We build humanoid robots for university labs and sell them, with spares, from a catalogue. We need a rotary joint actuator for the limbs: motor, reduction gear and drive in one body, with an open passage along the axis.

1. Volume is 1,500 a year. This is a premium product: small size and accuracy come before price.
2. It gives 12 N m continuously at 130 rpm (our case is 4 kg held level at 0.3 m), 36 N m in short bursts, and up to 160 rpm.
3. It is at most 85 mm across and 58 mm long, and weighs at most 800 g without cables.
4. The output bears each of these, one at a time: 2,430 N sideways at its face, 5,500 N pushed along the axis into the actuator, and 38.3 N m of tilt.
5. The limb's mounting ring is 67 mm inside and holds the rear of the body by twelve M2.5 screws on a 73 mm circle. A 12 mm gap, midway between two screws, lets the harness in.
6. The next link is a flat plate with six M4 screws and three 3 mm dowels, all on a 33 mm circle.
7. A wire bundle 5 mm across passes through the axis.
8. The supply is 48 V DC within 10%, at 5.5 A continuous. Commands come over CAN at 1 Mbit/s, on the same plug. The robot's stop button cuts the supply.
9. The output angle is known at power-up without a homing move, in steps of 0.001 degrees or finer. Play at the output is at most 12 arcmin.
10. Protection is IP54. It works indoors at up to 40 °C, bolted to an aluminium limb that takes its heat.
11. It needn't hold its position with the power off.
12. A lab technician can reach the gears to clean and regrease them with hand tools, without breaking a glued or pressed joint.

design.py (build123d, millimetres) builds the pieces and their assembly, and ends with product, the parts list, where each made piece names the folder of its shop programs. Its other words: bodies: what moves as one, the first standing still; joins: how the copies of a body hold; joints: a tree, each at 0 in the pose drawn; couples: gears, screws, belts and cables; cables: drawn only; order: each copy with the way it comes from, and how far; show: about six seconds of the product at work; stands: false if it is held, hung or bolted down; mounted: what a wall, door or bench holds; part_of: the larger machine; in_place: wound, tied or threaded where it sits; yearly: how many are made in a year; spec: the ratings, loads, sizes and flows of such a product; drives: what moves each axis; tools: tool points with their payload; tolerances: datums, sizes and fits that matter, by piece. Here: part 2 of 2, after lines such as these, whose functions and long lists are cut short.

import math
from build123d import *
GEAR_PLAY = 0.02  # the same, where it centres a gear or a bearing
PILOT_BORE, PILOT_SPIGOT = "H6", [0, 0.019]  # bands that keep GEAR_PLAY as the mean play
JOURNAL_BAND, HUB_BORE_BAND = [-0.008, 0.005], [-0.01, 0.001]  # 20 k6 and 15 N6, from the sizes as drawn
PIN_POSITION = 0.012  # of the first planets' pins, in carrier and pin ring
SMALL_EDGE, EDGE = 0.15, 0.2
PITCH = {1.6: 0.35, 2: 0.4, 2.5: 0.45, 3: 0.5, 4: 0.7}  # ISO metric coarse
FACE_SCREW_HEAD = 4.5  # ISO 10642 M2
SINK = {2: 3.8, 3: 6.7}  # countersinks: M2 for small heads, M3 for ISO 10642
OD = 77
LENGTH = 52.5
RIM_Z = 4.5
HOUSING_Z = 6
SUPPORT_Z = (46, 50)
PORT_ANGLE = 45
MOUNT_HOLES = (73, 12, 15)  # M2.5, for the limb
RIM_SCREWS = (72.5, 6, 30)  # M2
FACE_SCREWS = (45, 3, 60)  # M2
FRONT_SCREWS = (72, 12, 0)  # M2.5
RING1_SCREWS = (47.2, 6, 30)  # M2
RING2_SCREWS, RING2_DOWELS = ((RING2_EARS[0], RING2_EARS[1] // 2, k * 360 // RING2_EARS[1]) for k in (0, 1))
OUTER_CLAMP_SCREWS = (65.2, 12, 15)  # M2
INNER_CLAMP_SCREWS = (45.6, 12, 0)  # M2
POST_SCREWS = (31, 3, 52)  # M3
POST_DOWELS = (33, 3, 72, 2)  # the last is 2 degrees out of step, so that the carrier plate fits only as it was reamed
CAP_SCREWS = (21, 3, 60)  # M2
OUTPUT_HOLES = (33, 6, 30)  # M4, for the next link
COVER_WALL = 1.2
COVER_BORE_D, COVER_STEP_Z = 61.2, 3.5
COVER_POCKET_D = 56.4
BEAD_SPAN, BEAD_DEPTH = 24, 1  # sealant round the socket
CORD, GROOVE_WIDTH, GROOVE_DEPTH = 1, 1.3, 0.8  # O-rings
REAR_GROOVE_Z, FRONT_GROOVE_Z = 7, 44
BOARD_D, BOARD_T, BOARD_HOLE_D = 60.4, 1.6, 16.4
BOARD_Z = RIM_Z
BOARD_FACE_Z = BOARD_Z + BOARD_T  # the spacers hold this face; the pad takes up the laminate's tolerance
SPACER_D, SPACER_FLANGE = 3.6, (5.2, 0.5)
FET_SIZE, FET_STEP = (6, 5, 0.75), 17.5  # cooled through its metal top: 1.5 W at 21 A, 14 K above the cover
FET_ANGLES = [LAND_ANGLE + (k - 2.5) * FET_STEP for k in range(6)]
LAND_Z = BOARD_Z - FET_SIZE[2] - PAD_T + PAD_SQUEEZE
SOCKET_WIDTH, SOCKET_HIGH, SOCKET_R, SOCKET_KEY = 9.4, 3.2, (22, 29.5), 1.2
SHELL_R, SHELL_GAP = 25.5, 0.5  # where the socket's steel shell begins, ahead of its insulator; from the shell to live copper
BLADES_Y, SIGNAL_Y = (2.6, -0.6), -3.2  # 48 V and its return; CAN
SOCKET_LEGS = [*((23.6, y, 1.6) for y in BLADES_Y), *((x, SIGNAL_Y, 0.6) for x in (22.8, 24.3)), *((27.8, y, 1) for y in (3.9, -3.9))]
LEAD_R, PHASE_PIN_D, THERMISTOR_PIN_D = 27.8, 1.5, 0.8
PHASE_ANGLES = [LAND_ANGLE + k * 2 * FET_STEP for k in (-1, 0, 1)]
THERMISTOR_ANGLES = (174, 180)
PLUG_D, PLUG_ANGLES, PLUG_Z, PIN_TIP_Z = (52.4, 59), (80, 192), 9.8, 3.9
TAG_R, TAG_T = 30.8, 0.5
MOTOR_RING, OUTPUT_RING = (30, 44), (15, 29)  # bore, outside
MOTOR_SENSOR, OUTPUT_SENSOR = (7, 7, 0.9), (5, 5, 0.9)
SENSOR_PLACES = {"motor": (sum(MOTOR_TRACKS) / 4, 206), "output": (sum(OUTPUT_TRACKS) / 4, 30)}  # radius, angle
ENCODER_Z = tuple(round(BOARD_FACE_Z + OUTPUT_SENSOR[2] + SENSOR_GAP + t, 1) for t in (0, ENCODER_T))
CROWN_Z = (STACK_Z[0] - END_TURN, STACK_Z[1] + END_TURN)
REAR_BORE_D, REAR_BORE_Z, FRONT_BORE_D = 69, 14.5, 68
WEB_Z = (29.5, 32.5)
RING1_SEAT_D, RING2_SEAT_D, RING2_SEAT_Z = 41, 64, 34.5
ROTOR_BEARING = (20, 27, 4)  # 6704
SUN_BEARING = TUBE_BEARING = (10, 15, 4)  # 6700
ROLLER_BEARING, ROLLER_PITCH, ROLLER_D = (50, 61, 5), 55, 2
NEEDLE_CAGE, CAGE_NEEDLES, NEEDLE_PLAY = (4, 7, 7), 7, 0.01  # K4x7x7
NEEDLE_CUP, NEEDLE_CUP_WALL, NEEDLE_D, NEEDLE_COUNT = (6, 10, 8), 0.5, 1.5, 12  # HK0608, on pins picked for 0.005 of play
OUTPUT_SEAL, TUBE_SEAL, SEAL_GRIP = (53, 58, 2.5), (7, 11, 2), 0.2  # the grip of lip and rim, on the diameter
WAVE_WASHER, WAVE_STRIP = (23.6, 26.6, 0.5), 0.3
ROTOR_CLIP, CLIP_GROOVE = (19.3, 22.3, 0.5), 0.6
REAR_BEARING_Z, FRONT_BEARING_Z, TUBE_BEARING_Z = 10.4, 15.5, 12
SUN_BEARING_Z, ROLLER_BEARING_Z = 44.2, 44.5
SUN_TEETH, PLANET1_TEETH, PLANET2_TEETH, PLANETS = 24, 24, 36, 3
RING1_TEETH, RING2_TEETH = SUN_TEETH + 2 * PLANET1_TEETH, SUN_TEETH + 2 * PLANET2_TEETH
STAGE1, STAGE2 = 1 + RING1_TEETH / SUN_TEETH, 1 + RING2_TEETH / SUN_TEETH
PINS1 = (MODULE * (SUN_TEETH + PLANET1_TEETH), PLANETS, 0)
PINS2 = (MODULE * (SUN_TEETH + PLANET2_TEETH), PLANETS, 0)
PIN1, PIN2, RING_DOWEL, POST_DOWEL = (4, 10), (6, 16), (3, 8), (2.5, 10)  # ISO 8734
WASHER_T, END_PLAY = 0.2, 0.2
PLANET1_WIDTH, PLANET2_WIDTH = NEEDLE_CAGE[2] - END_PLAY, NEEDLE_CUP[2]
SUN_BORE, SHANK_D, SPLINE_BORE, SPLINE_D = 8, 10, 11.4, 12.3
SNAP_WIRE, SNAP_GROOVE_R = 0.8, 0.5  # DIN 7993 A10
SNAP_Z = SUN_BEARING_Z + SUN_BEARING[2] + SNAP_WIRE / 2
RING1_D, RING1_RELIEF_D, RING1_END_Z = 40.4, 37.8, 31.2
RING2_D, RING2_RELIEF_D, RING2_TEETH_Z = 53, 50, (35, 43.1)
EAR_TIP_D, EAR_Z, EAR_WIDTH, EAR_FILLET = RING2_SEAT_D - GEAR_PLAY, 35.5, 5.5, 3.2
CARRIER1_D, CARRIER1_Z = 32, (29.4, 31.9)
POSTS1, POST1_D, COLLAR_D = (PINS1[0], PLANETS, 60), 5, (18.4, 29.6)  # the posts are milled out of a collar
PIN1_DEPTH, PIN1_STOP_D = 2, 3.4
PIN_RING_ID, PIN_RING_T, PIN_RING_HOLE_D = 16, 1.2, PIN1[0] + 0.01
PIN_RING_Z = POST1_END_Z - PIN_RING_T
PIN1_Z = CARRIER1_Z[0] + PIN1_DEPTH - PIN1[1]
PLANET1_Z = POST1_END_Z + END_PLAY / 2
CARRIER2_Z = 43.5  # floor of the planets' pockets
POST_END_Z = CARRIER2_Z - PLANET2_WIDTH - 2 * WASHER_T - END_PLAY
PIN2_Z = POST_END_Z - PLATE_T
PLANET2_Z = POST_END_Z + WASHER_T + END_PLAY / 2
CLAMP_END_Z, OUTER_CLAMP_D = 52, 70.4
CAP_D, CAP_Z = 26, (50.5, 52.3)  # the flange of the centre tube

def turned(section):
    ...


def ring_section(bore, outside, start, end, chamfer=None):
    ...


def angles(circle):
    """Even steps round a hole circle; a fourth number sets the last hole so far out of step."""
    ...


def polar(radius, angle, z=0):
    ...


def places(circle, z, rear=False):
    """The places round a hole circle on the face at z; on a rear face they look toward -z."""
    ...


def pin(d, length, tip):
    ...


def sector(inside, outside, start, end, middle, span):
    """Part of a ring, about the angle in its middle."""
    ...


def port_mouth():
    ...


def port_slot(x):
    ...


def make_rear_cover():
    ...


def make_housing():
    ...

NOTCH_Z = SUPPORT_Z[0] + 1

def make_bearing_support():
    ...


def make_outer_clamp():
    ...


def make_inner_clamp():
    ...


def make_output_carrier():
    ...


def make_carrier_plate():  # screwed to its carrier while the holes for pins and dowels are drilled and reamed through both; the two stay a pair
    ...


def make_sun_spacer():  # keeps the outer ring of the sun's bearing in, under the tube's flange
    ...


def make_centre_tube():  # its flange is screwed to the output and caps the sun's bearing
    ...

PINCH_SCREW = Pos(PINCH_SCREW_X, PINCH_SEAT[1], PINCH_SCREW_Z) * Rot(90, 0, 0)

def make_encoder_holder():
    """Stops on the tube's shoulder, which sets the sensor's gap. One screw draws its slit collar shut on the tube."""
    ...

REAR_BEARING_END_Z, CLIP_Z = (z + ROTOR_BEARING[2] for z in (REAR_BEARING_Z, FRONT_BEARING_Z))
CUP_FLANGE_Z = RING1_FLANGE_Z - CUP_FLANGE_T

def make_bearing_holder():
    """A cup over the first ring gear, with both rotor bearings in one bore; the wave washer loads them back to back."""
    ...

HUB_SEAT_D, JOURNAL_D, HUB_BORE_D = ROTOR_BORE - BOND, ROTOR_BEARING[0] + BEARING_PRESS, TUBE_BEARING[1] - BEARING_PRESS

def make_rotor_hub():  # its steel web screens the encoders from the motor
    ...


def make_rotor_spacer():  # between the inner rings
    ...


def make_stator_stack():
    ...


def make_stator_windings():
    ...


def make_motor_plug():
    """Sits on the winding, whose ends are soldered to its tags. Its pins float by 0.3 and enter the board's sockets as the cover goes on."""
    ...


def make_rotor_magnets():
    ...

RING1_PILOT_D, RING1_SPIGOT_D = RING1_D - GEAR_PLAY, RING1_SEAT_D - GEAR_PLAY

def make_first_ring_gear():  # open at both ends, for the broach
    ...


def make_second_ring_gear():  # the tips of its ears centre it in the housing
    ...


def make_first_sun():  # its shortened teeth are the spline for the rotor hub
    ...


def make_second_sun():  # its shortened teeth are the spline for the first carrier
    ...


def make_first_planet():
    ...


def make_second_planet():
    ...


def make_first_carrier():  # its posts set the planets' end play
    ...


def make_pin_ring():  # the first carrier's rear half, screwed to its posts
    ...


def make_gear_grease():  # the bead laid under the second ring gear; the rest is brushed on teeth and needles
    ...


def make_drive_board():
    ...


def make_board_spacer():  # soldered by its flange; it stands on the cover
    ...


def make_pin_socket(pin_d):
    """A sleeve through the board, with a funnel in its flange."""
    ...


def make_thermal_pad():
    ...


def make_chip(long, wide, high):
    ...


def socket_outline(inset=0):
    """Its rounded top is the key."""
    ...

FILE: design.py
def make_port_socket():
    """48 V and CAN. The mouth looks along x; the cover's slot backs the steel shell on three sides, and the plug latches behind two barbs."""
    deep, mouth, wall, barb = SOCKET_R[1] - SOCKET_R[0], SOCKET_R[1] - SHELL_R, 0.25, 0.3
    inside = SOCKET_WIDTH / 2 - wall
    with BuildPart() as socket:
        for inset, length, mode in ((0, deep, Mode.ADD), (wall, mouth, Mode.SUBTRACT)):
            extrude(Plane.YZ * socket_outline(inset), amount=-length, mode=mode)
        with BuildSketch(Plane.XY.offset(2 * wall)):
            Polygon((0, inside), (-1, inside), (-1, inside - barb), align=None)
            mirror(about=Plane.XZ)
        extrude(amount=1.2)
        with BuildSketch(Plane.YZ.offset(-mouth)):
            with Locations([(-y, SOCKET_HIGH / 2) for y in BLADES_Y]):
                Rectangle(2, 0.8)
            with Locations((-SIGNAL_Y, SOCKET_HIGH / 2)):
                with GridLocations(0, 1.25, 1, 2):
                    Rectangle(0.4, 0.4)
        extrude(amount=mouth - 1)
        for x, y, d in SOCKET_LEGS:
            with Locations(Pos(x - SOCKET_R[1], -y) * Rot(180, 0, 0)):
                add(pin(d, BOARD_T + 0.5, EDGE))
    return socket.part


def make_port_sealant():
    """The bead that closes the port round the socket and along the board's edge."""
    inner, edge, outer = COVER_POCKET_D / 2, BOARD_D / 2, COVER_BORE_D / 2
    with BuildPart() as bead:
        with BuildSketch(Plane.XZ.rotated((0, 0, -BEAD_SPAN / 2))):
            Polygon((inner, COVER_STEP_Z), (outer, COVER_STEP_Z), (outer, HOUSING_Z), (edge, HOUSING_Z), (edge, BOARD_Z), (inner, BOARD_Z), align=None)
        revolve(axis=Axis.Z, revolution_arc=BEAD_SPAN)
        extrude(port_slot(inner), amount=BEAD_DEPTH)
        extrude(port_mouth(), amount=RIM_Z, mode=Mode.SUBTRACT)
        extrude(Pos(0, 0, BOARD_Z) * Rot(180, 0, 0) * (Plane.YZ * socket_outline()), amount=OD / 2, mode=Mode.SUBTRACT)
    return bead.part


def make_encoder_ring(bore, outside):
    with BuildPart() as ring:
        add(turned(ring_section(bore, outside, *ENCODER_Z, 0.1)))
    return ring.part


# Standard parts


def make_countersunk_screw(d, length, head, key, land=0):
    with BuildPart() as screw:
        rim = [(head / 2, -land)] if land else []
        add(turned([(0, 0), (head / 2, 0), *rim, (d / 2, -land - (head - d) / 2), (d / 2, -length, d / 10), (0, -length)]))
        with BuildSketch():
            RegularPolygon(key / 2, 6, major_radius=False)
        extrude(amount=-0.4 * d, mode=Mode.SUBTRACT)
    return screw.part


def make_cap_screw(d, length, head, key):
    with BuildPart() as screw:
        add(turned([(0, d), (head / 2, d, d / 10), (head / 2, 0), (d / 2, 0), (d / 2, -length, d / 10), (0, -length)]))
        with BuildSketch(Plane.XY.offset(d)):
            RegularPolygon(key / 2, 6, major_radius=False)
        extrude(amount=-0.55 * d, mode=Mode.SUBTRACT)
    return screw.part


def make_ball_bearing_outer(bore, outside, width):
    pitch, ball = (bore + outside) / 4, 0.23 * (outside - bore)
    with BuildPart() as ring:
        add(turned(ring_section(2 * pitch + 0.7 * ball, outside, 0, width, 0.15)))
        with Locations((0, 0, width / 2)):
            Torus(pitch, 0.52 * ball, mode=Mode.SUBTRACT)
    return ring.part


def make_ball_bearing_inner(bore, outside, width):
    pitch, ball = (bore + outside) / 4, 0.23 * (outside - bore)
    with BuildPart() as ring:
        add(turned(ring_section(bore, 2 * pitch - 0.7 * ball, 0, width, 0.15)))
        with Locations((0, 0, width / 2)):
            with PolarLocations(pitch, round(pitch) + 6):
                Sphere(ball / 2)
    return ring.part


def make_roller_bearing_outer():
    (_, outside, width), r, h = ROLLER_BEARING, ROLLER_PITCH / 2 + 0.25, ROLLER_D * 0.707
    with BuildPart() as ring:
        add(turned([(r, 0), (outside / 2, 0, 0.25), (outside / 2, width, 0.25), (r, width), (r, width / 2 + h), (r + h, width / 2), (r, width / 2 - h)]))
    return ring.part


def make_roller_bearing_inner():
    (bore, _, width), r, h = ROLLER_BEARING, ROLLER_PITCH / 2, ROLLER_D * 0.707
    ridge = [(r - 0.25, width / 2 - h), (r, width / 2 - h), (r + h, width / 2), (r, width / 2 + h), (r - 0.25, width / 2 + h)]
    with BuildPart() as ring:
        add(turned([(bore / 2, 0, 0.25), (r - 0.25, 0), *ridge, (r - 0.25, width), (bore / 2, width, 0.25)]))
    return ring.part


def make_needle_set():
    bore, outside, _ = NEEDLE_CAGE
    middle, needle = (bore + outside + NEEDLE_PLAY) / 4, (outside - bore) / 2
    with BuildPart() as needles:
        add(turned(ring_section(2 * middle - 0.7 * needle, 2 * middle + 0.7 * needle, 0, PLANET1_WIDTH, EDGE)))
        with Locations((0, 0, PLANET1_WIDTH / 2)):
            with PolarLocations(middle, CAGE_NEEDLES):
                Cylinder(needle / 2, PLANET1_WIDTH - 2)
    return needles.part


def make_needle_bearing_cup():
    (bore, outside, width), needle, wall = NEEDLE_CUP, NEEDLE_D, NEEDLE_CUP_WALL
    with BuildPart() as cup:
        Cylinder(outside / 2, width)
        fillet(cup.edges().filter_by(GeomType.CIRCLE), 0.8 * wall)  # drawn and rolled over
        Cylinder(outside / 2 - wall, width - 2 * wall, mode=Mode.SUBTRACT)
        Cylinder(bore / 2 + 0.2 * needle, width, mode=Mode.SUBTRACT)  # the lips keep the cage in
    return Pos(0, 0, width / 2) * cup.part


def make_needle_bearing_needles():
    (bore, _, width), needle = NEEDLE_CUP, NEEDLE_D
    middle, room = (bore + needle) / 2, width - 2 * NEEDLE_CUP_WALL
    with BuildPart() as needles:
        Cylinder(middle + 0.25 * needle, room - 0.2)  # the cage
        Cylinder(middle - 0.2 * needle, room, mode=Mode.SUBTRACT)
        with PolarLocations(middle, NEEDLE_COUNT):
            Cylinder(needle / 2 - 0.01, room - 0.4 * needle - 0.6)
    return Pos(0, 0, width / 2) * needles.part


def make_dowel_pin(d, length):
    with BuildPart() as pin:
        add(turned([(0, 0), (d / 2, 0, 0.2), (d / 2, length, 0.2), (0, length)]))
    return pin.part


def make_thrust_washer(d):
    with BuildPart() as washer:
        add(turned(ring_section(d + 0.06, 2 * d, 0, WASHER_T)))
    return washer.part


def make_wave_washer():
    (bore, outside, high), sheet = WAVE_WASHER, WAVE_STRIP
    wave = lambda d: Edge.make_spline([polar(d / 2, a, (high - sheet) / 2 * (1 + math.cos(math.radians(3 * a)))) for a in range(0, 360, 10)], periodic=True)
    with BuildPart() as washer:
        extrude(Face.make_surface_from_curves(wave(bore), wave(outside)), amount=sheet, dir=(0, 0, 1))
    return washer.part


def make_snap_ring():
    with BuildPart() as ring:
        Torus(SHANK_D / 2, SNAP_WIRE / 2, major_angle=337)
    return ring.part


def make_rotor_clip():
    with BuildPart() as clip:
        add(sector(*ROTOR_CLIP[:2], 0, ROTOR_CLIP[2], 0, 350))
    return clip.part


def make_lip_seal(shaft, bore, width):  # as moulded; the air side lies on z = 0
    lip, rim = (shaft - SEAL_GRIP) / 2, (bore + SEAL_GRIP) / 2
    shape = [(0.92, 0), (1, 0.12), (1, 0.88), (0.92, 1), (0.7, 1), (0.66, 0.3), (0.42, 0.3), (0.26, 0.6), (0.3, 0.92), (0.16, 0.92), (0, 0.68), (0.24, 0.2), (0.26, 0)]
    with BuildPart() as seal:
        add(turned([(lip + a * (rim - lip), b * width) for a, b in shape]))
    return seal.part


def make_o_ring(bore):
    with BuildPart() as ring:
        Torus((bore + CORD) / 2, CORD / 2)
    return ring.part


# The actuator lies on its side, with the rear cover toward -y
AXIS = Pos(0, 0, OD / 2) * Rot(-90, 0, 0) * Rot(0, 0, PORT_ANGLE)
REAR_O_RING, FRONT_O_RING, CAP_O_RING = REAR_BORE_D - 2 * CORD, FRONT_BORE_D - 2 * CORD, SUN_BEARING[1]


def at(z, rear=False):
    return AXIS * Pos(0, 0, z) * Rot(180 if rear else 0, 0, 0)


def on_board(radius, angle, z=0):
    return AXIS * Rot(0, 0, angle) * Pos(radius, 0, z)


def around(circle, z, rear=False):
    return [AXIS * place for place in places(circle, z, rear)]


if __name__ == "__main__":
    small_screw = make_countersunk_screw(2, 5, SINK[2] - 0.2, 1.3, land=0.1)
    clamp_screw = make_countersunk_screw(2, 6, SINK[2] - 0.2, 1.3, land=0.1)
    face_screw = make_countersunk_screw(2, 6, FACE_SCREW_HEAD, 1.3)
    post_screw = make_countersunk_screw(3, 8, SINK[3], 2)
    cap_screw = make_cap_screw(2.5, 6, 4.5, 2)
    rotor_outer, rotor_inner = make_ball_bearing_outer(*ROTOR_BEARING), make_ball_bearing_inner(*ROTOR_BEARING)
    first_planet, second_planet = make_first_planet(), make_second_planet()
    first_pin, second_pin = make_dowel_pin(*PIN1), make_dowel_pin(*PIN2)
    second_washer = make_thrust_washer(PIN2[0])
    ring_dowel, post_dowel = make_dowel_pin(*RING_DOWEL), make_dowel_pin(*POST_DOWEL)
    needle_set, needles, cup = make_needle_set(), make_needle_bearing_needles(), make_needle_bearing_cup()
    phase_socket, thermistor_socket = make_pin_socket(PHASE_PIN_D), make_pin_socket(THERMISTOR_PIN_D)
    mosfet, board_spacer = make_chip(*FET_SIZE), make_board_spacer()

    assembly = Compound(children=[
        AXIS * make_housing(),  # Housing-1
        AXIS * make_rear_cover(),  # Rear cover-1
        AXIS * make_bearing_support(),  # Bearing support-1
        AXIS * make_outer_clamp(),  # Outer clamp-1
        AXIS * make_bearing_holder(),  # Bearing holder-1
        AXIS * make_stator_stack(),  # Stator stack-1
        AXIS * make_stator_windings(),  # Stator windings-1
        AXIS * make_motor_plug(),  # Motor plug-1
        AXIS * make_rotor_magnets(),  # Rotor magnets-1
        AXIS * make_rotor_hub(),  # Rotor hub-1
        *[at(z) * rotor_outer for z in (FRONT_BEARING_Z, REAR_BEARING_Z)],  # Rotor bearing outer ring
        *[at(z) * rotor_inner for z in (FRONT_BEARING_Z, REAR_BEARING_Z)],  # Rotor bearing inner ring
        at(REAR_BEARING_END_Z) * make_wave_washer(),  # Wave washer-1
        AXIS * make_rotor_spacer(),  # Rotor spacer-1
        at(CLIP_Z) * make_rotor_clip(),  # Rotor clip-1
        AXIS * make_first_sun(),  # First sun-1
        AXIS * make_first_ring_gear(),  # First ring gear-1
        *[p * Rot(0, 0, 180 / PLANET1_TEETH) * first_planet for p in around(PINS1, PLANET1_Z)],  # First planet
        *[p * needle_set for p in around(PINS1, PLANET1_Z)],  # Needle set
        *[p * first_pin for p in around(PINS1, PIN1_Z)],  # First pin
        AXIS * make_first_carrier(),  # First carrier-1
        at(PIN_RING_Z) * make_pin_ring(),  # Pin ring-1
        AXIS * make_second_sun(),  # Second sun-1
        AXIS * make_second_ring_gear(),  # Second ring gear-1
        AXIS * make_gear_grease(),  # Gear grease-1
        *[p * ring_dowel for p in around(RING2_DOWELS, WEB_Z[0])],  # Ring dowel
        *[p * Rot(0, 0, 180 / PLANET2_TEETH) * second_planet for p in around(PINS2, PLANET2_Z)],  # Second planet
        *[p * cup for p in around(PINS2, PLANET2_Z)],  # Needle bearing cup
        *[p * needles for p in around(PINS2, PLANET2_Z)],  # Needle bearing needles
        *[p * second_pin for p in around(PINS2, PIN2_Z)],  # Second pin
        *[p * second_washer for z in (CARRIER2_Z - WASHER_T, POST_END_Z) for p in around(PINS2, z)],  # Second thrust washer
        AXIS * make_output_carrier(),  # Output carrier-1
        AXIS * make_carrier_plate(),  # Carrier plate-1
        *[p * post_dowel for p in around(POST_DOWELS, PIN2_Z)],  # Post dowel
        at(ROLLER_BEARING_Z) * make_roller_bearing_outer(),  # Roller bearing outer ring-1
        at(ROLLER_BEARING_Z) * make_roller_bearing_inner(),  # Roller bearing inner ring-1
        AXIS * make_inner_clamp(),  # Inner clamp-1
        at(CLAMP_END_Z, rear=True) * make_lip_seal(*OUTPUT_SEAL),  # Output seal-1
        at(SUN_BEARING_Z) * make_ball_bearing_outer(*SUN_BEARING),  # Sun bearing outer ring-1
        at(SUN_BEARING_Z) * make_ball_bearing_inner(*SUN_BEARING),  # Sun bearing inner ring-1
        at(SNAP_Z) * make_snap_ring(),  # Snap ring-1
        AXIS * make_sun_spacer(),  # Sun spacer-1
        AXIS * make_centre_tube(),  # Centre tube-1
        at(TUBE_BEARING_Z) * make_ball_bearing_outer(*TUBE_BEARING),  # Tube bearing outer ring-1
        at(TUBE_BEARING_Z) * make_ball_bearing_inner(*TUBE_BEARING),  # Tube bearing inner ring-1
        at(COVER_WALL) * make_lip_seal(*TUBE_SEAL),  # Tube seal-1
        AXIS * make_encoder_holder(),  # Encoder holder-1
        AXIS * make_encoder_ring(*OUTPUT_RING),  # Output encoder ring-1
        AXIS * make_encoder_ring(*MOTOR_RING),  # Motor encoder ring-1
        at(BOARD_Z) * make_drive_board(),  # Drive board-1
        on_board(*SENSOR_PLACES["motor"], BOARD_FACE_Z) * make_chip(*MOTOR_SENSOR),  # Motor sensor-1
        on_board(*SENSOR_PLACES["output"], BOARD_FACE_Z) * make_chip(*OUTPUT_SENSOR),  # Output sensor-1
        *[on_board(FACE_SCREWS[0] / 2, a, BOARD_Z - FET_SIZE[2]) * mosfet for a in FET_ANGLES],  # MOSFET
        *[p * board_spacer for p in around(FACE_SCREWS, 0)],  # Board spacer
        *[on_board(LEAD_R, a) * phase_socket for a in PHASE_ANGLES],  # Phase socket
        *[on_board(LEAD_R, a) * thermistor_socket for a in THERMISTOR_ANGLES],  # Thermistor socket
        AXIS * Pos(SOCKET_R[1], 0, BOARD_Z) * Rot(180, 0, 0) * make_port_socket(),  # Port socket-1
        AXIS * make_port_sealant(),  # Port sealant-1
        at(LAND_Z) * make_thermal_pad(),  # Thermal pad-1
        at(REAR_GROOVE_Z + GROOVE_WIDTH / 2) * make_o_ring(REAR_O_RING),  # Rear O-ring-1
        at(FRONT_GROOVE_Z + GROOVE_WIDTH / 2) * make_o_ring(FRONT_O_RING),  # Front O-ring-1
        at(CAP_Z[0] - GROOVE_DEPTH / 2) * make_o_ring(CAP_O_RING),  # Cap O-ring-1
        *[p * small_screw for p in around(RIM_SCREWS, RIM_Z, rear=True)],  # Small screw
        *[p * small_screw for p in around(POSTS1, PIN_RING_Z, rear=True)],  # Small screw
        *[p * small_screw for p in around(OUTER_CLAMP_SCREWS, CLAMP_END_Z)],  # Small screw
        *[p * small_screw for p in around(CAP_SCREWS, CAP_Z[1])],  # Small screw
        *[p * clamp_screw for p in around(INNER_CLAMP_SCREWS, CLAMP_END_Z)],  # Clamp screw
        *[p * clamp_screw for p in around(RING1_SCREWS, CUP_FLANGE_Z, rear=True)],  # Clamp screw
        AXIS * PINCH_SCREW * make_cap_screw(1.6, 6, 3, 1.5),  # Pinch screw-1
        *[p * face_screw for p in around(FACE_SCREWS, 0, rear=True)],  # Face screw
        *[p * post_screw for p in around(POST_SCREWS, PIN2_Z, rear=True)],  # Post screw
        *[p * cap_screw for p in (*around(FRONT_SCREWS, NOTCH_Z), *around(RING2_SCREWS, EAR_Z))],  # Cap screw
    ])  # fmt: skip


def copies(name, count, first=1):
    return [f"{name}-{k}" for k in range(first, first + count)]


def by_circle(name, *circles):
    return [copies(name, circle[1], 1 + sum(c[1] for c in circles[:k])) for k, circle in enumerate(circles)]


def point(radius, angle, z):
    return [round(v, 4) for v in (AXIS * Pos(polar(radius, angle, z))).position]


def made(folder, material, finish):
    return {"folder": folder, "material": material, "finish": finish}


def bought(name, material, finish, grams, **more):
    return {"bought": name, "material": material, "finish": finish, "grams": grams, **more}


def shank(d, head, length):
    return [{"male": True, "d": d, "pitch": PITCH[d], "from": [0, 0, -head], "to": [0, 0, -length]}]


def fits(*faces):
    """Round faces that are held closer than usual: (diameter, z, band)."""
    return {"features": [{"at": [d / 2, 0, z], "size": band} for d, z, band in faces]}


def pin_holes(circle, z):
    return {"features": [{"at": [round(v, 4) for v in polar(circle[0] / 2, a, z)], "position": PIN_POSITION} for a in angles(circle)]}


def step(names, way, travel=60):
    return {"put": names.split(", ") if isinstance(names, str) else names, "from": way, "travel": travel}


def hinge(name, on, radius=0, angle=0, z=0):
    return {"name": name, "type": "hinge", "on": on, "moves": name, "at": point(radius, angle, z), "axis": FRONT}


def mesh(follows, drive, ratio, *between):
    return {"follows": follows, "drive": drive, "ratio": ratio, "between": list(between), "planet": True}


def lead(angle, d, colour):
    return {"d": d, "finish": colour, "through": [["frame", point(TAG_R, angle, z), REAR] for z in (CROWN_Z[0], PLUG_Z + TAG_T)]}


FRONT, REAR = [0, 1, 0], [0, -1, 0]
PINCH_SIDE = [round(v, 4) for v in Plane(AXIS * PINCH_SCREW).z_dir]
ALUMINIUM, STRONG_ALUMINIUM = "aluminium 6061-T6", "aluminium 7075-T6"
GEAR_STEEL, TEMPERED_STEEL = "case-hardening steel 16MnCr5", "alloy steel 42CrMo4"
BLACK = "#2e2e30 anodised"
MOTOR = "frameless torque motor 68 x 10, bore 43, 48 V 191 W, 0.7 N m rated, 2.1 N m peak, with thermistor and keyed plug"  # wound to order
ROLLERS = "crossed roller bearing 50 x 61 x 5, 2.43 kN dynamic, 3.49 kN static"
NEEDLES = "drawn cup needle bearing HK0608, 6 x 10 x 8"
BALLS = {"Rotor": ("ball bearing 6704-2RS C3, 20 x 27 x 4", 5.9), "Sun": ("ball bearing 6700ZZ, 10 x 15 x 4", 1.8), "Tube": ("ball bearing 6700-2RS C3, 10 x 15 x 4", 1.8)}
PIN_GRAMS = {"First pin": (PIN1, 0.99), "Second pin": (PIN2, 3.55), "Ring dowel": (RING_DOWEL, 0.44), "Post dowel": (POST_DOWEL, 0.39)}
EACH = range(1, PLANETS + 1)
BEARING_MIDDLE_Z = ROLLER_BEARING_Z + ROLLER_BEARING[2] / 2
ON_RIM, ON_PIN_RING, ON_OUTER_CLAMP, ON_CAP = by_circle("Small screw", RIM_SCREWS, POSTS1, OUTER_CLAMP_SCREWS, CAP_SCREWS)
ON_FRONT, ON_RING2 = by_circle("Cap screw", FRONT_SCREWS, RING2_SCREWS)
ON_INNER_CLAMP, ON_RING1 = by_circle("Clamp screw", INNER_CLAMP_SCREWS, RING1_SCREWS)
RING_DOWELS = copies("Ring dowel", RING2_DOWELS[1])
ON_BOARD_FACE = ["Motor sensor-1", "Output sensor-1", *copies("Board spacer", FACE_SCREWS[1]), *copies("Phase socket", 3), *copies("Thermistor socket", 2)]
ON_BOARD_REAR = ["Port socket-1", *copies("MOSFET", 6)]

product = {
    "name": "Planetary joint actuator",
    "yearly": 1500,
    "pieces": {
        "Housing": made("housing", ALUMINIUM, BLACK),
        "Rear cover": made("rear_cover", ALUMINIUM, BLACK),
        "Bearing support": made("bearing_support", ALUMINIUM, BLACK),
        "Outer clamp": made("outer_clamp", STRONG_ALUMINIUM, BLACK),
        "Inner clamp": made("inner_clamp", STRONG_ALUMINIUM, BLACK),
        "Bearing holder": made("bearing_holder", STRONG_ALUMINIUM, "aluminium"),
        "Rotor spacer": made("rotor_spacer", TEMPERED_STEEL, "steel"),
        "Sun spacer": made("sun_spacer", ALUMINIUM, "aluminium"),
        "Encoder holder": made("encoder_holder", STRONG_ALUMINIUM, "aluminium"),
        "Rotor hub": made("rotor_hub", TEMPERED_STEEL, "steel"),
        "Output carrier": made("output_carrier", STRONG_ALUMINIUM, BLACK),
        "Carrier plate": made("carrier_plate", STRONG_ALUMINIUM, "aluminium"),
        "First ring gear": made("first_ring_gear", TEMPERED_STEEL, "steel"),
        "Second ring gear": made("second_ring_gear", TEMPERED_STEEL, "steel"),
        "First sun": made("first_sun", GEAR_STEEL, "steel"),
        "Second sun": made("second_sun", GEAR_STEEL, "steel"),
        "First planet": made("first_planet", GEAR_STEEL, "steel"),
        "Second planet": made("second_planet", GEAR_STEEL, "steel"),
        "First carrier": made("first_carrier", TEMPERED_STEEL, "steel"),
        "Pin ring": made("pin_ring", "steel C45", "steel"),
        "Centre tube": made("centre_tube", ALUMINIUM, BLACK),
        "Drive board": made("drive_board", "FR4", "black"),
        "Thermal pad": made("thermal_pad", "silicone", "light blue rubber"),
        "Stator stack": bought(MOTOR, "laminated silicon steel, copper in the slots", "steel", 95),
        "Stator windings": bought(MOTOR, "copper, potted", "copper", 40),
        "Motor plug": bought(MOTOR, "PBT-GF30, with gold-plated brass pins", "black plastic", 1.2),
        "Rotor magnets": bought(MOTOR, "steel ring with neodymium magnets", "nickel", 44),
        "Roller bearing outer ring": bought(ROLLERS, "bearing steel", "ground steel", 16),
        "Roller bearing inner ring": bought(ROLLERS, "bearing steel", "ground steel", 16),
        **{f"{name} bearing {ring} ring": bought(unit, "bearing steel", "ground steel", grams / 2) for name, (unit, grams) in BALLS.items() for ring in ("outer", "inner")},
        "Needle bearing cup": bought(NEEDLES, "case-hardened sheet steel", "bright steel", 1.16),
        "Needle bearing needles": bought(NEEDLES, "bearing steel 100Cr6 needles in a steel cage", "bright steel", 0.95),
        "Needle set": bought("needle roller bearing, caged: K4x7x7", "bearing steel 100Cr6 needles in a polyamide cage", "bright steel", 0.5),
        **{name: bought(f"hardened dowel pin {d} m6 x {length}, steel, ISO 8734", "hardened steel, 60 HRC", "ground steel", grams) for name, ((d, length), grams) in PIN_GRAMS.items()},
        "Second thrust washer": bought("shim ring 6 x 12 x 0.2, steel, DIN 988", "spring steel strip", "steel", 0.13),
        "Wave washer": bought(f"wave spring washer for bearing 6704, 26.6 x 23.6 x {WAVE_STRIP}, free height 1.3, 15 N at 0.5", "spring steel", "bright steel", 0.28, flexible=True),
        "Snap ring": bought("round wire snap ring DIN 7993 A10, on a shaft 10, wire 0.8", "spring steel", "steel, oiled", 0.12, flexible=True),
        "Rotor clip": bought("spiral retaining ring for shaft 20, light series, 0.5 thick", "spring steel", "steel, oiled", 0.35, flexible=True),
        "Gear grease": bought("synthetic lithium-complex EP gear grease, NLGI 1, -40 to 150 C", "grease", "amber plastic", 3),
        "Output seal": bought("rotary shaft seal 53 x 58 x 2.5, springless, nbr", "rubber NBR", "black rubber", 1.5),  # moulded to order
        "Tube seal": bought("rotary shaft seal 7 x 11 x 2, springless, nbr", "rubber NBR", "black rubber", 0.2),
        "Rear O-ring": {"bought": f"ORING {REAR_O_RING:g}x{CORD}"},
        "Front O-ring": {"bought": f"ORING {FRONT_O_RING:g}x{CORD}"},
        "Cap O-ring": {"bought": f"ORING {CAP_O_RING:g}x{CORD}"},
        "Port sealant": bought("neutral-cure silicone sealant, from the cartridge", "silicone", "black rubber", 0.05),
        "Motor encoder ring": bought("nonius encoder ring 44 x 30 x 1.3, 32 and 31 pole pairs of 2 mm", "bonded ferrite on a steel carrier", "dark grey", 5.5),
        "Output encoder ring": bought("nonius encoder ring 29 x 15 x 1.3, 32 and 31 pole pairs of 1.28 mm", "bonded ferrite on a steel carrier", "dark grey", 3.3),
        "Motor sensor": bought("absolute nonius encoder chip iC-MU200, set to 17 bits, SPI, 5 V, QFN 7 x 7", "epoxy", "black plastic", 0.13),
        "Output sensor": bought("absolute nonius encoder chip iC-MU, 19 bits, SPI, 5 V, DFN 5 x 5", "epoxy", "black plastic", 0.07),
        "MOSFET": bought("MOSFET BSC040N10NS5SC, 100 V, 4 milliohm, dual-side cooled, 5 x 6", "epoxy", "black plastic", 0.1),
        "Port socket": bought("keyed, latching right-angle board socket, through-hole, 2 power blades 60 V 20 A and 2 signal pins", "PBT-GF30 in a stainless shell", "black plastic", 0.6),
        "Phase socket": bought("solder-in pin receptacle for a 1.5 pin, 24 A", "brass, gold-plated", "brass", 0.08),
        "Thermistor socket": bought("solder-in pin receptacle for a 0.8 pin, 5 A", "brass, gold-plated", "brass", 0.05),
        "Board spacer": bought("reverse-mount solder spacer M2, 3.1 under the flange", "steel, tinned", "tin", 0.24,
                               threads=[{"male": False, "d": 2, "pitch": PITCH[2], "from": [0, 0, LAND_Z], "to": [0, 0, BOARD_FACE_Z + SPACER_FLANGE[1]]}]),
        # every screw goes in with medium-strength thread locker
        "Small screw": bought("countersunk socket screw M2 x 5, small head, class 10.9", "steel", "blackened steel", 0.13, threads=shank(2, 0.9, 5)),
        "Clamp screw": bought("countersunk socket screw M2 x 6, small head, class 10.9", "steel", "blackened steel", 0.15, threads=shank(2, 0.9, 6)),
        "Face screw": bought("countersunk socket sealing screw M2 x 6, sealing ring under the head", "steel", "blackened steel", 0.19, threads=shank(2, 1.25, 6)),
        "Pinch screw": {"bought": "ISO4762 M1.6x6", "finish": "blackened steel"},
        "Post screw": {"bought": "ISO10642 M3x8", "finish": "blackened steel"},
        "Cap screw": {"bought": "ISO4762 M2.5x6", "finish": "blackened steel"},
    },
    "bodies": {
        "frame": ["Housing-1"],
        "output": ["Output carrier-1", "Carrier plate-1", "Inner clamp-1", "Sun spacer-1", "Centre tube-1", "Encoder holder-1", "Pinch screw-1", "Output encoder ring-1",
                   "Roller bearing inner ring-1", "Sun bearing outer ring-1", "Tube bearing inner ring-1", *copies("Second pin", PLANETS),
                   *copies("Needle bearing needles", PLANETS), *copies("Second thrust washer", 2 * PLANETS), *copies("Post screw", PLANETS),
                   *copies("Post dowel", PLANETS), "Cap O-ring-1", *ON_INNER_CLAMP, *ON_CAP],
        "first carrier": ["First carrier-1", "Pin ring-1", "Second sun-1", "Sun bearing inner ring-1", "Snap ring-1",
                          *copies("First pin", PLANETS), *ON_PIN_RING],
        "rotor": ["Rotor hub-1", "Rotor magnets-1", "First sun-1", "Motor encoder ring-1", "Tube bearing outer ring-1", "Rotor spacer-1", "Rotor clip-1",
                  *copies("Rotor bearing inner ring", 2)],
        **{f"first planet {k}": [f"First planet-{k}", f"Needle set-{k}"] for k in EACH},
        **{f"second planet {k}": [f"Second planet-{k}", f"Needle bearing cup-{k}"] for k in EACH},
    },

    "joins": [
        ["Stator stack-1", "Housing-1", "glue"],
        ["Rotor magnets-1", "Rotor hub-1", "glue"],
        ["Motor encoder ring-1", "Rotor hub-1", "glue"],
        ["Output encoder ring-1", "Encoder holder-1", "glue"],
        ["Thermal pad-1", "Rear cover-1", "glue"],  # by its adhesive side
        ["Port sealant-1", "Rear cover-1", "glue"],
        ["Encoder holder-1", "Centre tube-1", "clamp"],
        # the two suns are splined, and go in tight with retaining compound
        ["First sun-1", "Rotor hub-1", "press"],
        ["Second sun-1", "First carrier-1", "press"],
        ["Tube bearing outer ring-1", "Rotor hub-1", "press"],
        ["Output seal-1", "Outer clamp-1", "press"],
        ["Tube seal-1", "Rear cover-1", "press"],
        *[[dowel, "Housing-1", "press"] for dowel in RING_DOWELS],
        *[[ring, "Rotor hub-1", "press"] for ring in copies("Rotor bearing inner ring", 2)],
        *[[f"First pin-{k}", "First carrier-1", "press"] for k in EACH],
        *[[f"Second pin-{k}", plate, "press"] for k in EACH for plate in ("Output carrier-1", "Carrier plate-1")],
        *[[f"Post dowel-{k}", plate, "press"] for k in EACH for plate in ("Output carrier-1", "Carrier plate-1")],
        *[[f"Needle bearing cup-{k}", f"Second planet-{k}", "press"] for k in EACH],
        *[[part, "Drive board-1", "solder"] for part in ON_BOARD_FACE + ON_BOARD_REAR],
    ],
    "tolerances": {
        "Housing": fits((FRONT_BORE_D, RING2_TEETH_Z[1], PILOT_BORE), (RING1_SEAT_D, WEB_Z[0] + 1, PILOT_BORE)),
        "Bearing support": fits(*((FRONT_BORE_D - GEAR_PLAY, z, PILOT_SPIGOT) for z in (FRONT_GROOVE_Z - EDGE, SUPPORT_Z[0] - EDGE))),
        "First ring gear": fits((RING1_SPIGOT_D, WEB_Z[0] + 1, PILOT_SPIGOT), (RING1_PILOT_D, CUP_FLANGE_Z, PILOT_SPIGOT)),
        "Bearing holder": fits((RING1_D, CUP_FLANGE_Z, PILOT_BORE)),
        "Rotor hub": fits((JOURNAL_D, REAR_BEARING_END_Z, JOURNAL_BAND), (HUB_BORE_D, TUBE_BEARING_Z + 1, HUB_BORE_BAND)),
        "First carrier": pin_holes(PINS1, CARRIER1_Z[0] + PIN1_DEPTH / 2),
        "Pin ring": pin_holes(PINS1, PIN_RING_T / 2),
        "together": [["Output carrier", "Carrier plate"]],
    },
    "joints": [
        hinge("output", "frame", z=BEARING_MIDDLE_Z),
        hinge("first carrier", "output", z=SUN_BEARING_Z + SUN_BEARING[2] / 2),
        hinge("rotor", "frame", z=FRONT_BEARING_Z),
        *[hinge(f"first planet {k}", "first carrier", PINS1[0] / 2, a, PLANET1_Z + PLANET1_WIDTH / 2) for k, a in zip(EACH, angles(PINS1))],
        *[hinge(f"second planet {k}", "output", PINS2[0] / 2, a, PLANET2_Z + PLANET2_WIDTH / 2) for k, a in zip(EACH, angles(PINS2))],
    ],
    "couples": [
        *[mesh(f"second planet {k}", "output", -RING2_TEETH / PLANET2_TEETH, f"Second planet-{k}", "Second ring gear-1") for k in EACH],
        mesh("first carrier", "output", STAGE2 - 1, "Second sun-1", "Second planet-1"),
        *[mesh(f"first planet {k}", "output", -STAGE2 * RING1_TEETH / PLANET1_TEETH, f"First planet-{k}", "First ring gear-1") for k in EACH],
        mesh("rotor", "output", STAGE1 * STAGE2, "First sun-1", "First planet-1"),
    ],
    "drives": [{"joint": "output", "by": ["Stator stack-1", "Rotor magnets-1"], "rated": 12, "peak": 36, "speed": 960, "brake": False}],
    "tools": [{"on": "Output carrier-1", "at": point(0, 0, LENGTH), "payload_kg": 4}],
    # 48 V, 5.5 A rated and 16.5 A peak: from the robot's bus, which has the fuse and is cut by its stop button, through the port's 20 A blades
    # to the three half bridges. Supply and CAN (1 Mbit/s) loop on to the next joint inside the harness's plug, so the blades feed this joint alone.
    # 12 V, 0.2 A for the gate drivers, 5 V, 0.15 A for the encoders and 3.3 V, 0.2 A for the logic: three step-down converters on the board.
    # Motor: three 100 V half bridges, 7 A rated and 21 A peak, by three 24 A pins of the motor's plug and leads of 1 mm2.
    # Winding thermistor: two more pins, to an analogue input. Encoders: both chips sit on the board, on SPI. There is no brake and no fan.
    # The limb grounds the housing through the bare mounting threads, takes its heat, and holds the harness beside the port.
    "cables": [
        *[lead(a, PHASE_PIN_D, colour) for a, colour in zip(PHASE_ANGLES, ("red rubber", "yellow rubber", "blue rubber"))],
        *[lead(a, THERMISTOR_PIN_D, "white rubber") for a in THERMISTOR_ANGLES],
    ],
    "order": [
        {"put": ["Housing-1"]},
        step(RING_DOWELS, FRONT),
        step("First ring gear-1", REAR),
        step("Bearing holder-1", REAR),
        step(ON_RING1, REAR),
        step("Wave washer-1", REAR),
        step("Stator stack-1, Stator windings-1, Motor plug-1", REAR),
        {"group": "rotor", "steps": [
            {"put": ["Rotor hub-1"]},
            step("First sun-1", FRONT),
            step("Rotor bearing outer ring-2, Rotor bearing inner ring-2", FRONT),
            step("Rotor spacer-1", FRONT),
            step("Tube bearing outer ring-1, Tube bearing inner ring-1", REAR),
            step("Rotor magnets-1", FRONT),
            step("Motor encoder ring-1", REAR),
        ]},
        step("@rotor", REAR),  # on a mandrel, against the pull of the magnets
        step("Rotor bearing outer ring-1, Rotor bearing inner ring-1", FRONT),
        step("Rotor clip-1", FRONT),
        step("Gear grease-1", FRONT),  # from a nozzle
        step("Second ring gear-1", FRONT),
        step(ON_RING2, FRONT),
        {"group": "first stage", "steps": [
            {"put": ["First carrier-1"]},
            step("Second sun-1", FRONT),
            step(copies("First pin", PLANETS), REAR),
            step(copies("Needle set", PLANETS), REAR),
            step(copies("First planet", PLANETS), REAR),
            step("Pin ring-1", REAR),
            step(ON_PIN_RING, REAR),
        ]},
        step("@first stage", FRONT),
        *[{"group": f"planet {k}", "steps": [
            {"put": [f"Second planet-{k}"]},
            step([f"Needle bearing cup-{k}", f"Needle bearing needles-{k}"], REAR),
        ]} for k in EACH],
        {"group": "output stage", "steps": [
            {"put": ["Output carrier-1"]},
            step([*copies("Second pin", PLANETS), *copies("Post dowel", PLANETS)], REAR),
            step(copies("Second thrust washer", PLANETS), REAR),
            *[step(f"@planet {k}", REAR) for k in EACH],
            step(copies("Second thrust washer", PLANETS, PLANETS + 1), REAR),
            step("Carrier plate-1", REAR),  # the one that was reamed with this carrier
            step(copies("Post screw", PLANETS), REAR),
            step("Roller bearing outer ring-1, Roller bearing inner ring-1", FRONT),  # anaerobic sealant closes the faces that the two clamps press
            step("Inner clamp-1", FRONT),
            step(ON_INNER_CLAMP, FRONT),
            step("Bearing support-1", REAR),
            step("Outer clamp-1", FRONT),
            step(ON_OUTER_CLAMP, FRONT),
            step("Output seal-1", FRONT),
            step("Front O-ring-1", REAR),
        ]},
        step("@output stage", FRONT),
        step(ON_FRONT, FRONT),
        step("Sun bearing outer ring-1, Sun bearing inner ring-1", FRONT),
        step("Snap ring-1", FRONT),
        step("Sun spacer-1", FRONT),
        step("Cap O-ring-1", FRONT),
        step("Centre tube-1", FRONT),
        step(ON_CAP, FRONT),
        {"group": "encoder", "steps": [{"put": ["Encoder holder-1"]}, step("Output encoder ring-1", REAR), step("Pinch screw-1", PINCH_SIDE)]},
        step("@encoder", REAR),  # a ball-end driver reaches its screw over the housing's rim; 0.06 N m
        {"group": "board", "steps": [{"put": ["Drive board-1"]}, step(ON_BOARD_FACE, FRONT), step(ON_BOARD_REAR, REAR)]},
        {"group": "cover", "steps": [
            {"put": ["Rear cover-1"]},
            step("Tube seal-1, Thermal pad-1, Rear O-ring-1", FRONT),
            step("@board", FRONT),
            step(copies("Face screw", FACE_SCREWS[1]), REAR),
            {"put": ["Port sealant-1"], "in_place": "poured"},  # laid from a nozzle
        ]},
        step("@cover", REAR),  # over two guide studs in the mounting holes, onto the motor's plug
        step(ON_RIM, REAR),
    ],
    "show": [
        {"move": {"output": 90}, "seconds": 1.5},
        {"move": {"output": -90}, "seconds": 2},
        {"move": {"output": 360}, "seconds": 2.5},
    ],
    "stands": False,
    "mounted": ["Housing-1"],
    "part_of": "humanoid robot limb",
    "spec": {
        "size": [OD, LENGTH, OD],
        "grams": 700,
        "volts": 48,
        "watts": 264,  # 5.5 A from the bus
        "ip": 54,
        "mates": [["Housing-1", f"PCD {MOUNT_HOLES[0]}"], ["Output carrier-1", f"PCD {OUTPUT_HOLES[0]}"]],
        "loads": [
            {"joint": "output", "newton_metres": 36},
            {"on": "Output carrier-1", "newtons": 2430, "way": [0, 0, -1], "at": point(0, 0, LENGTH)},
            {"on": "Output carrier-1", "newtons": 383, "way": [0, 0, -1], "at": point(0, 0, BEARING_MIDDLE_Z + 100)},  # 38.3 N m of tilt, through the next link
            {"on": "Output carrier-1", "newtons": 5500, "way": REAR, "at": point(0, 0, LENGTH)},
        ],
    },
}
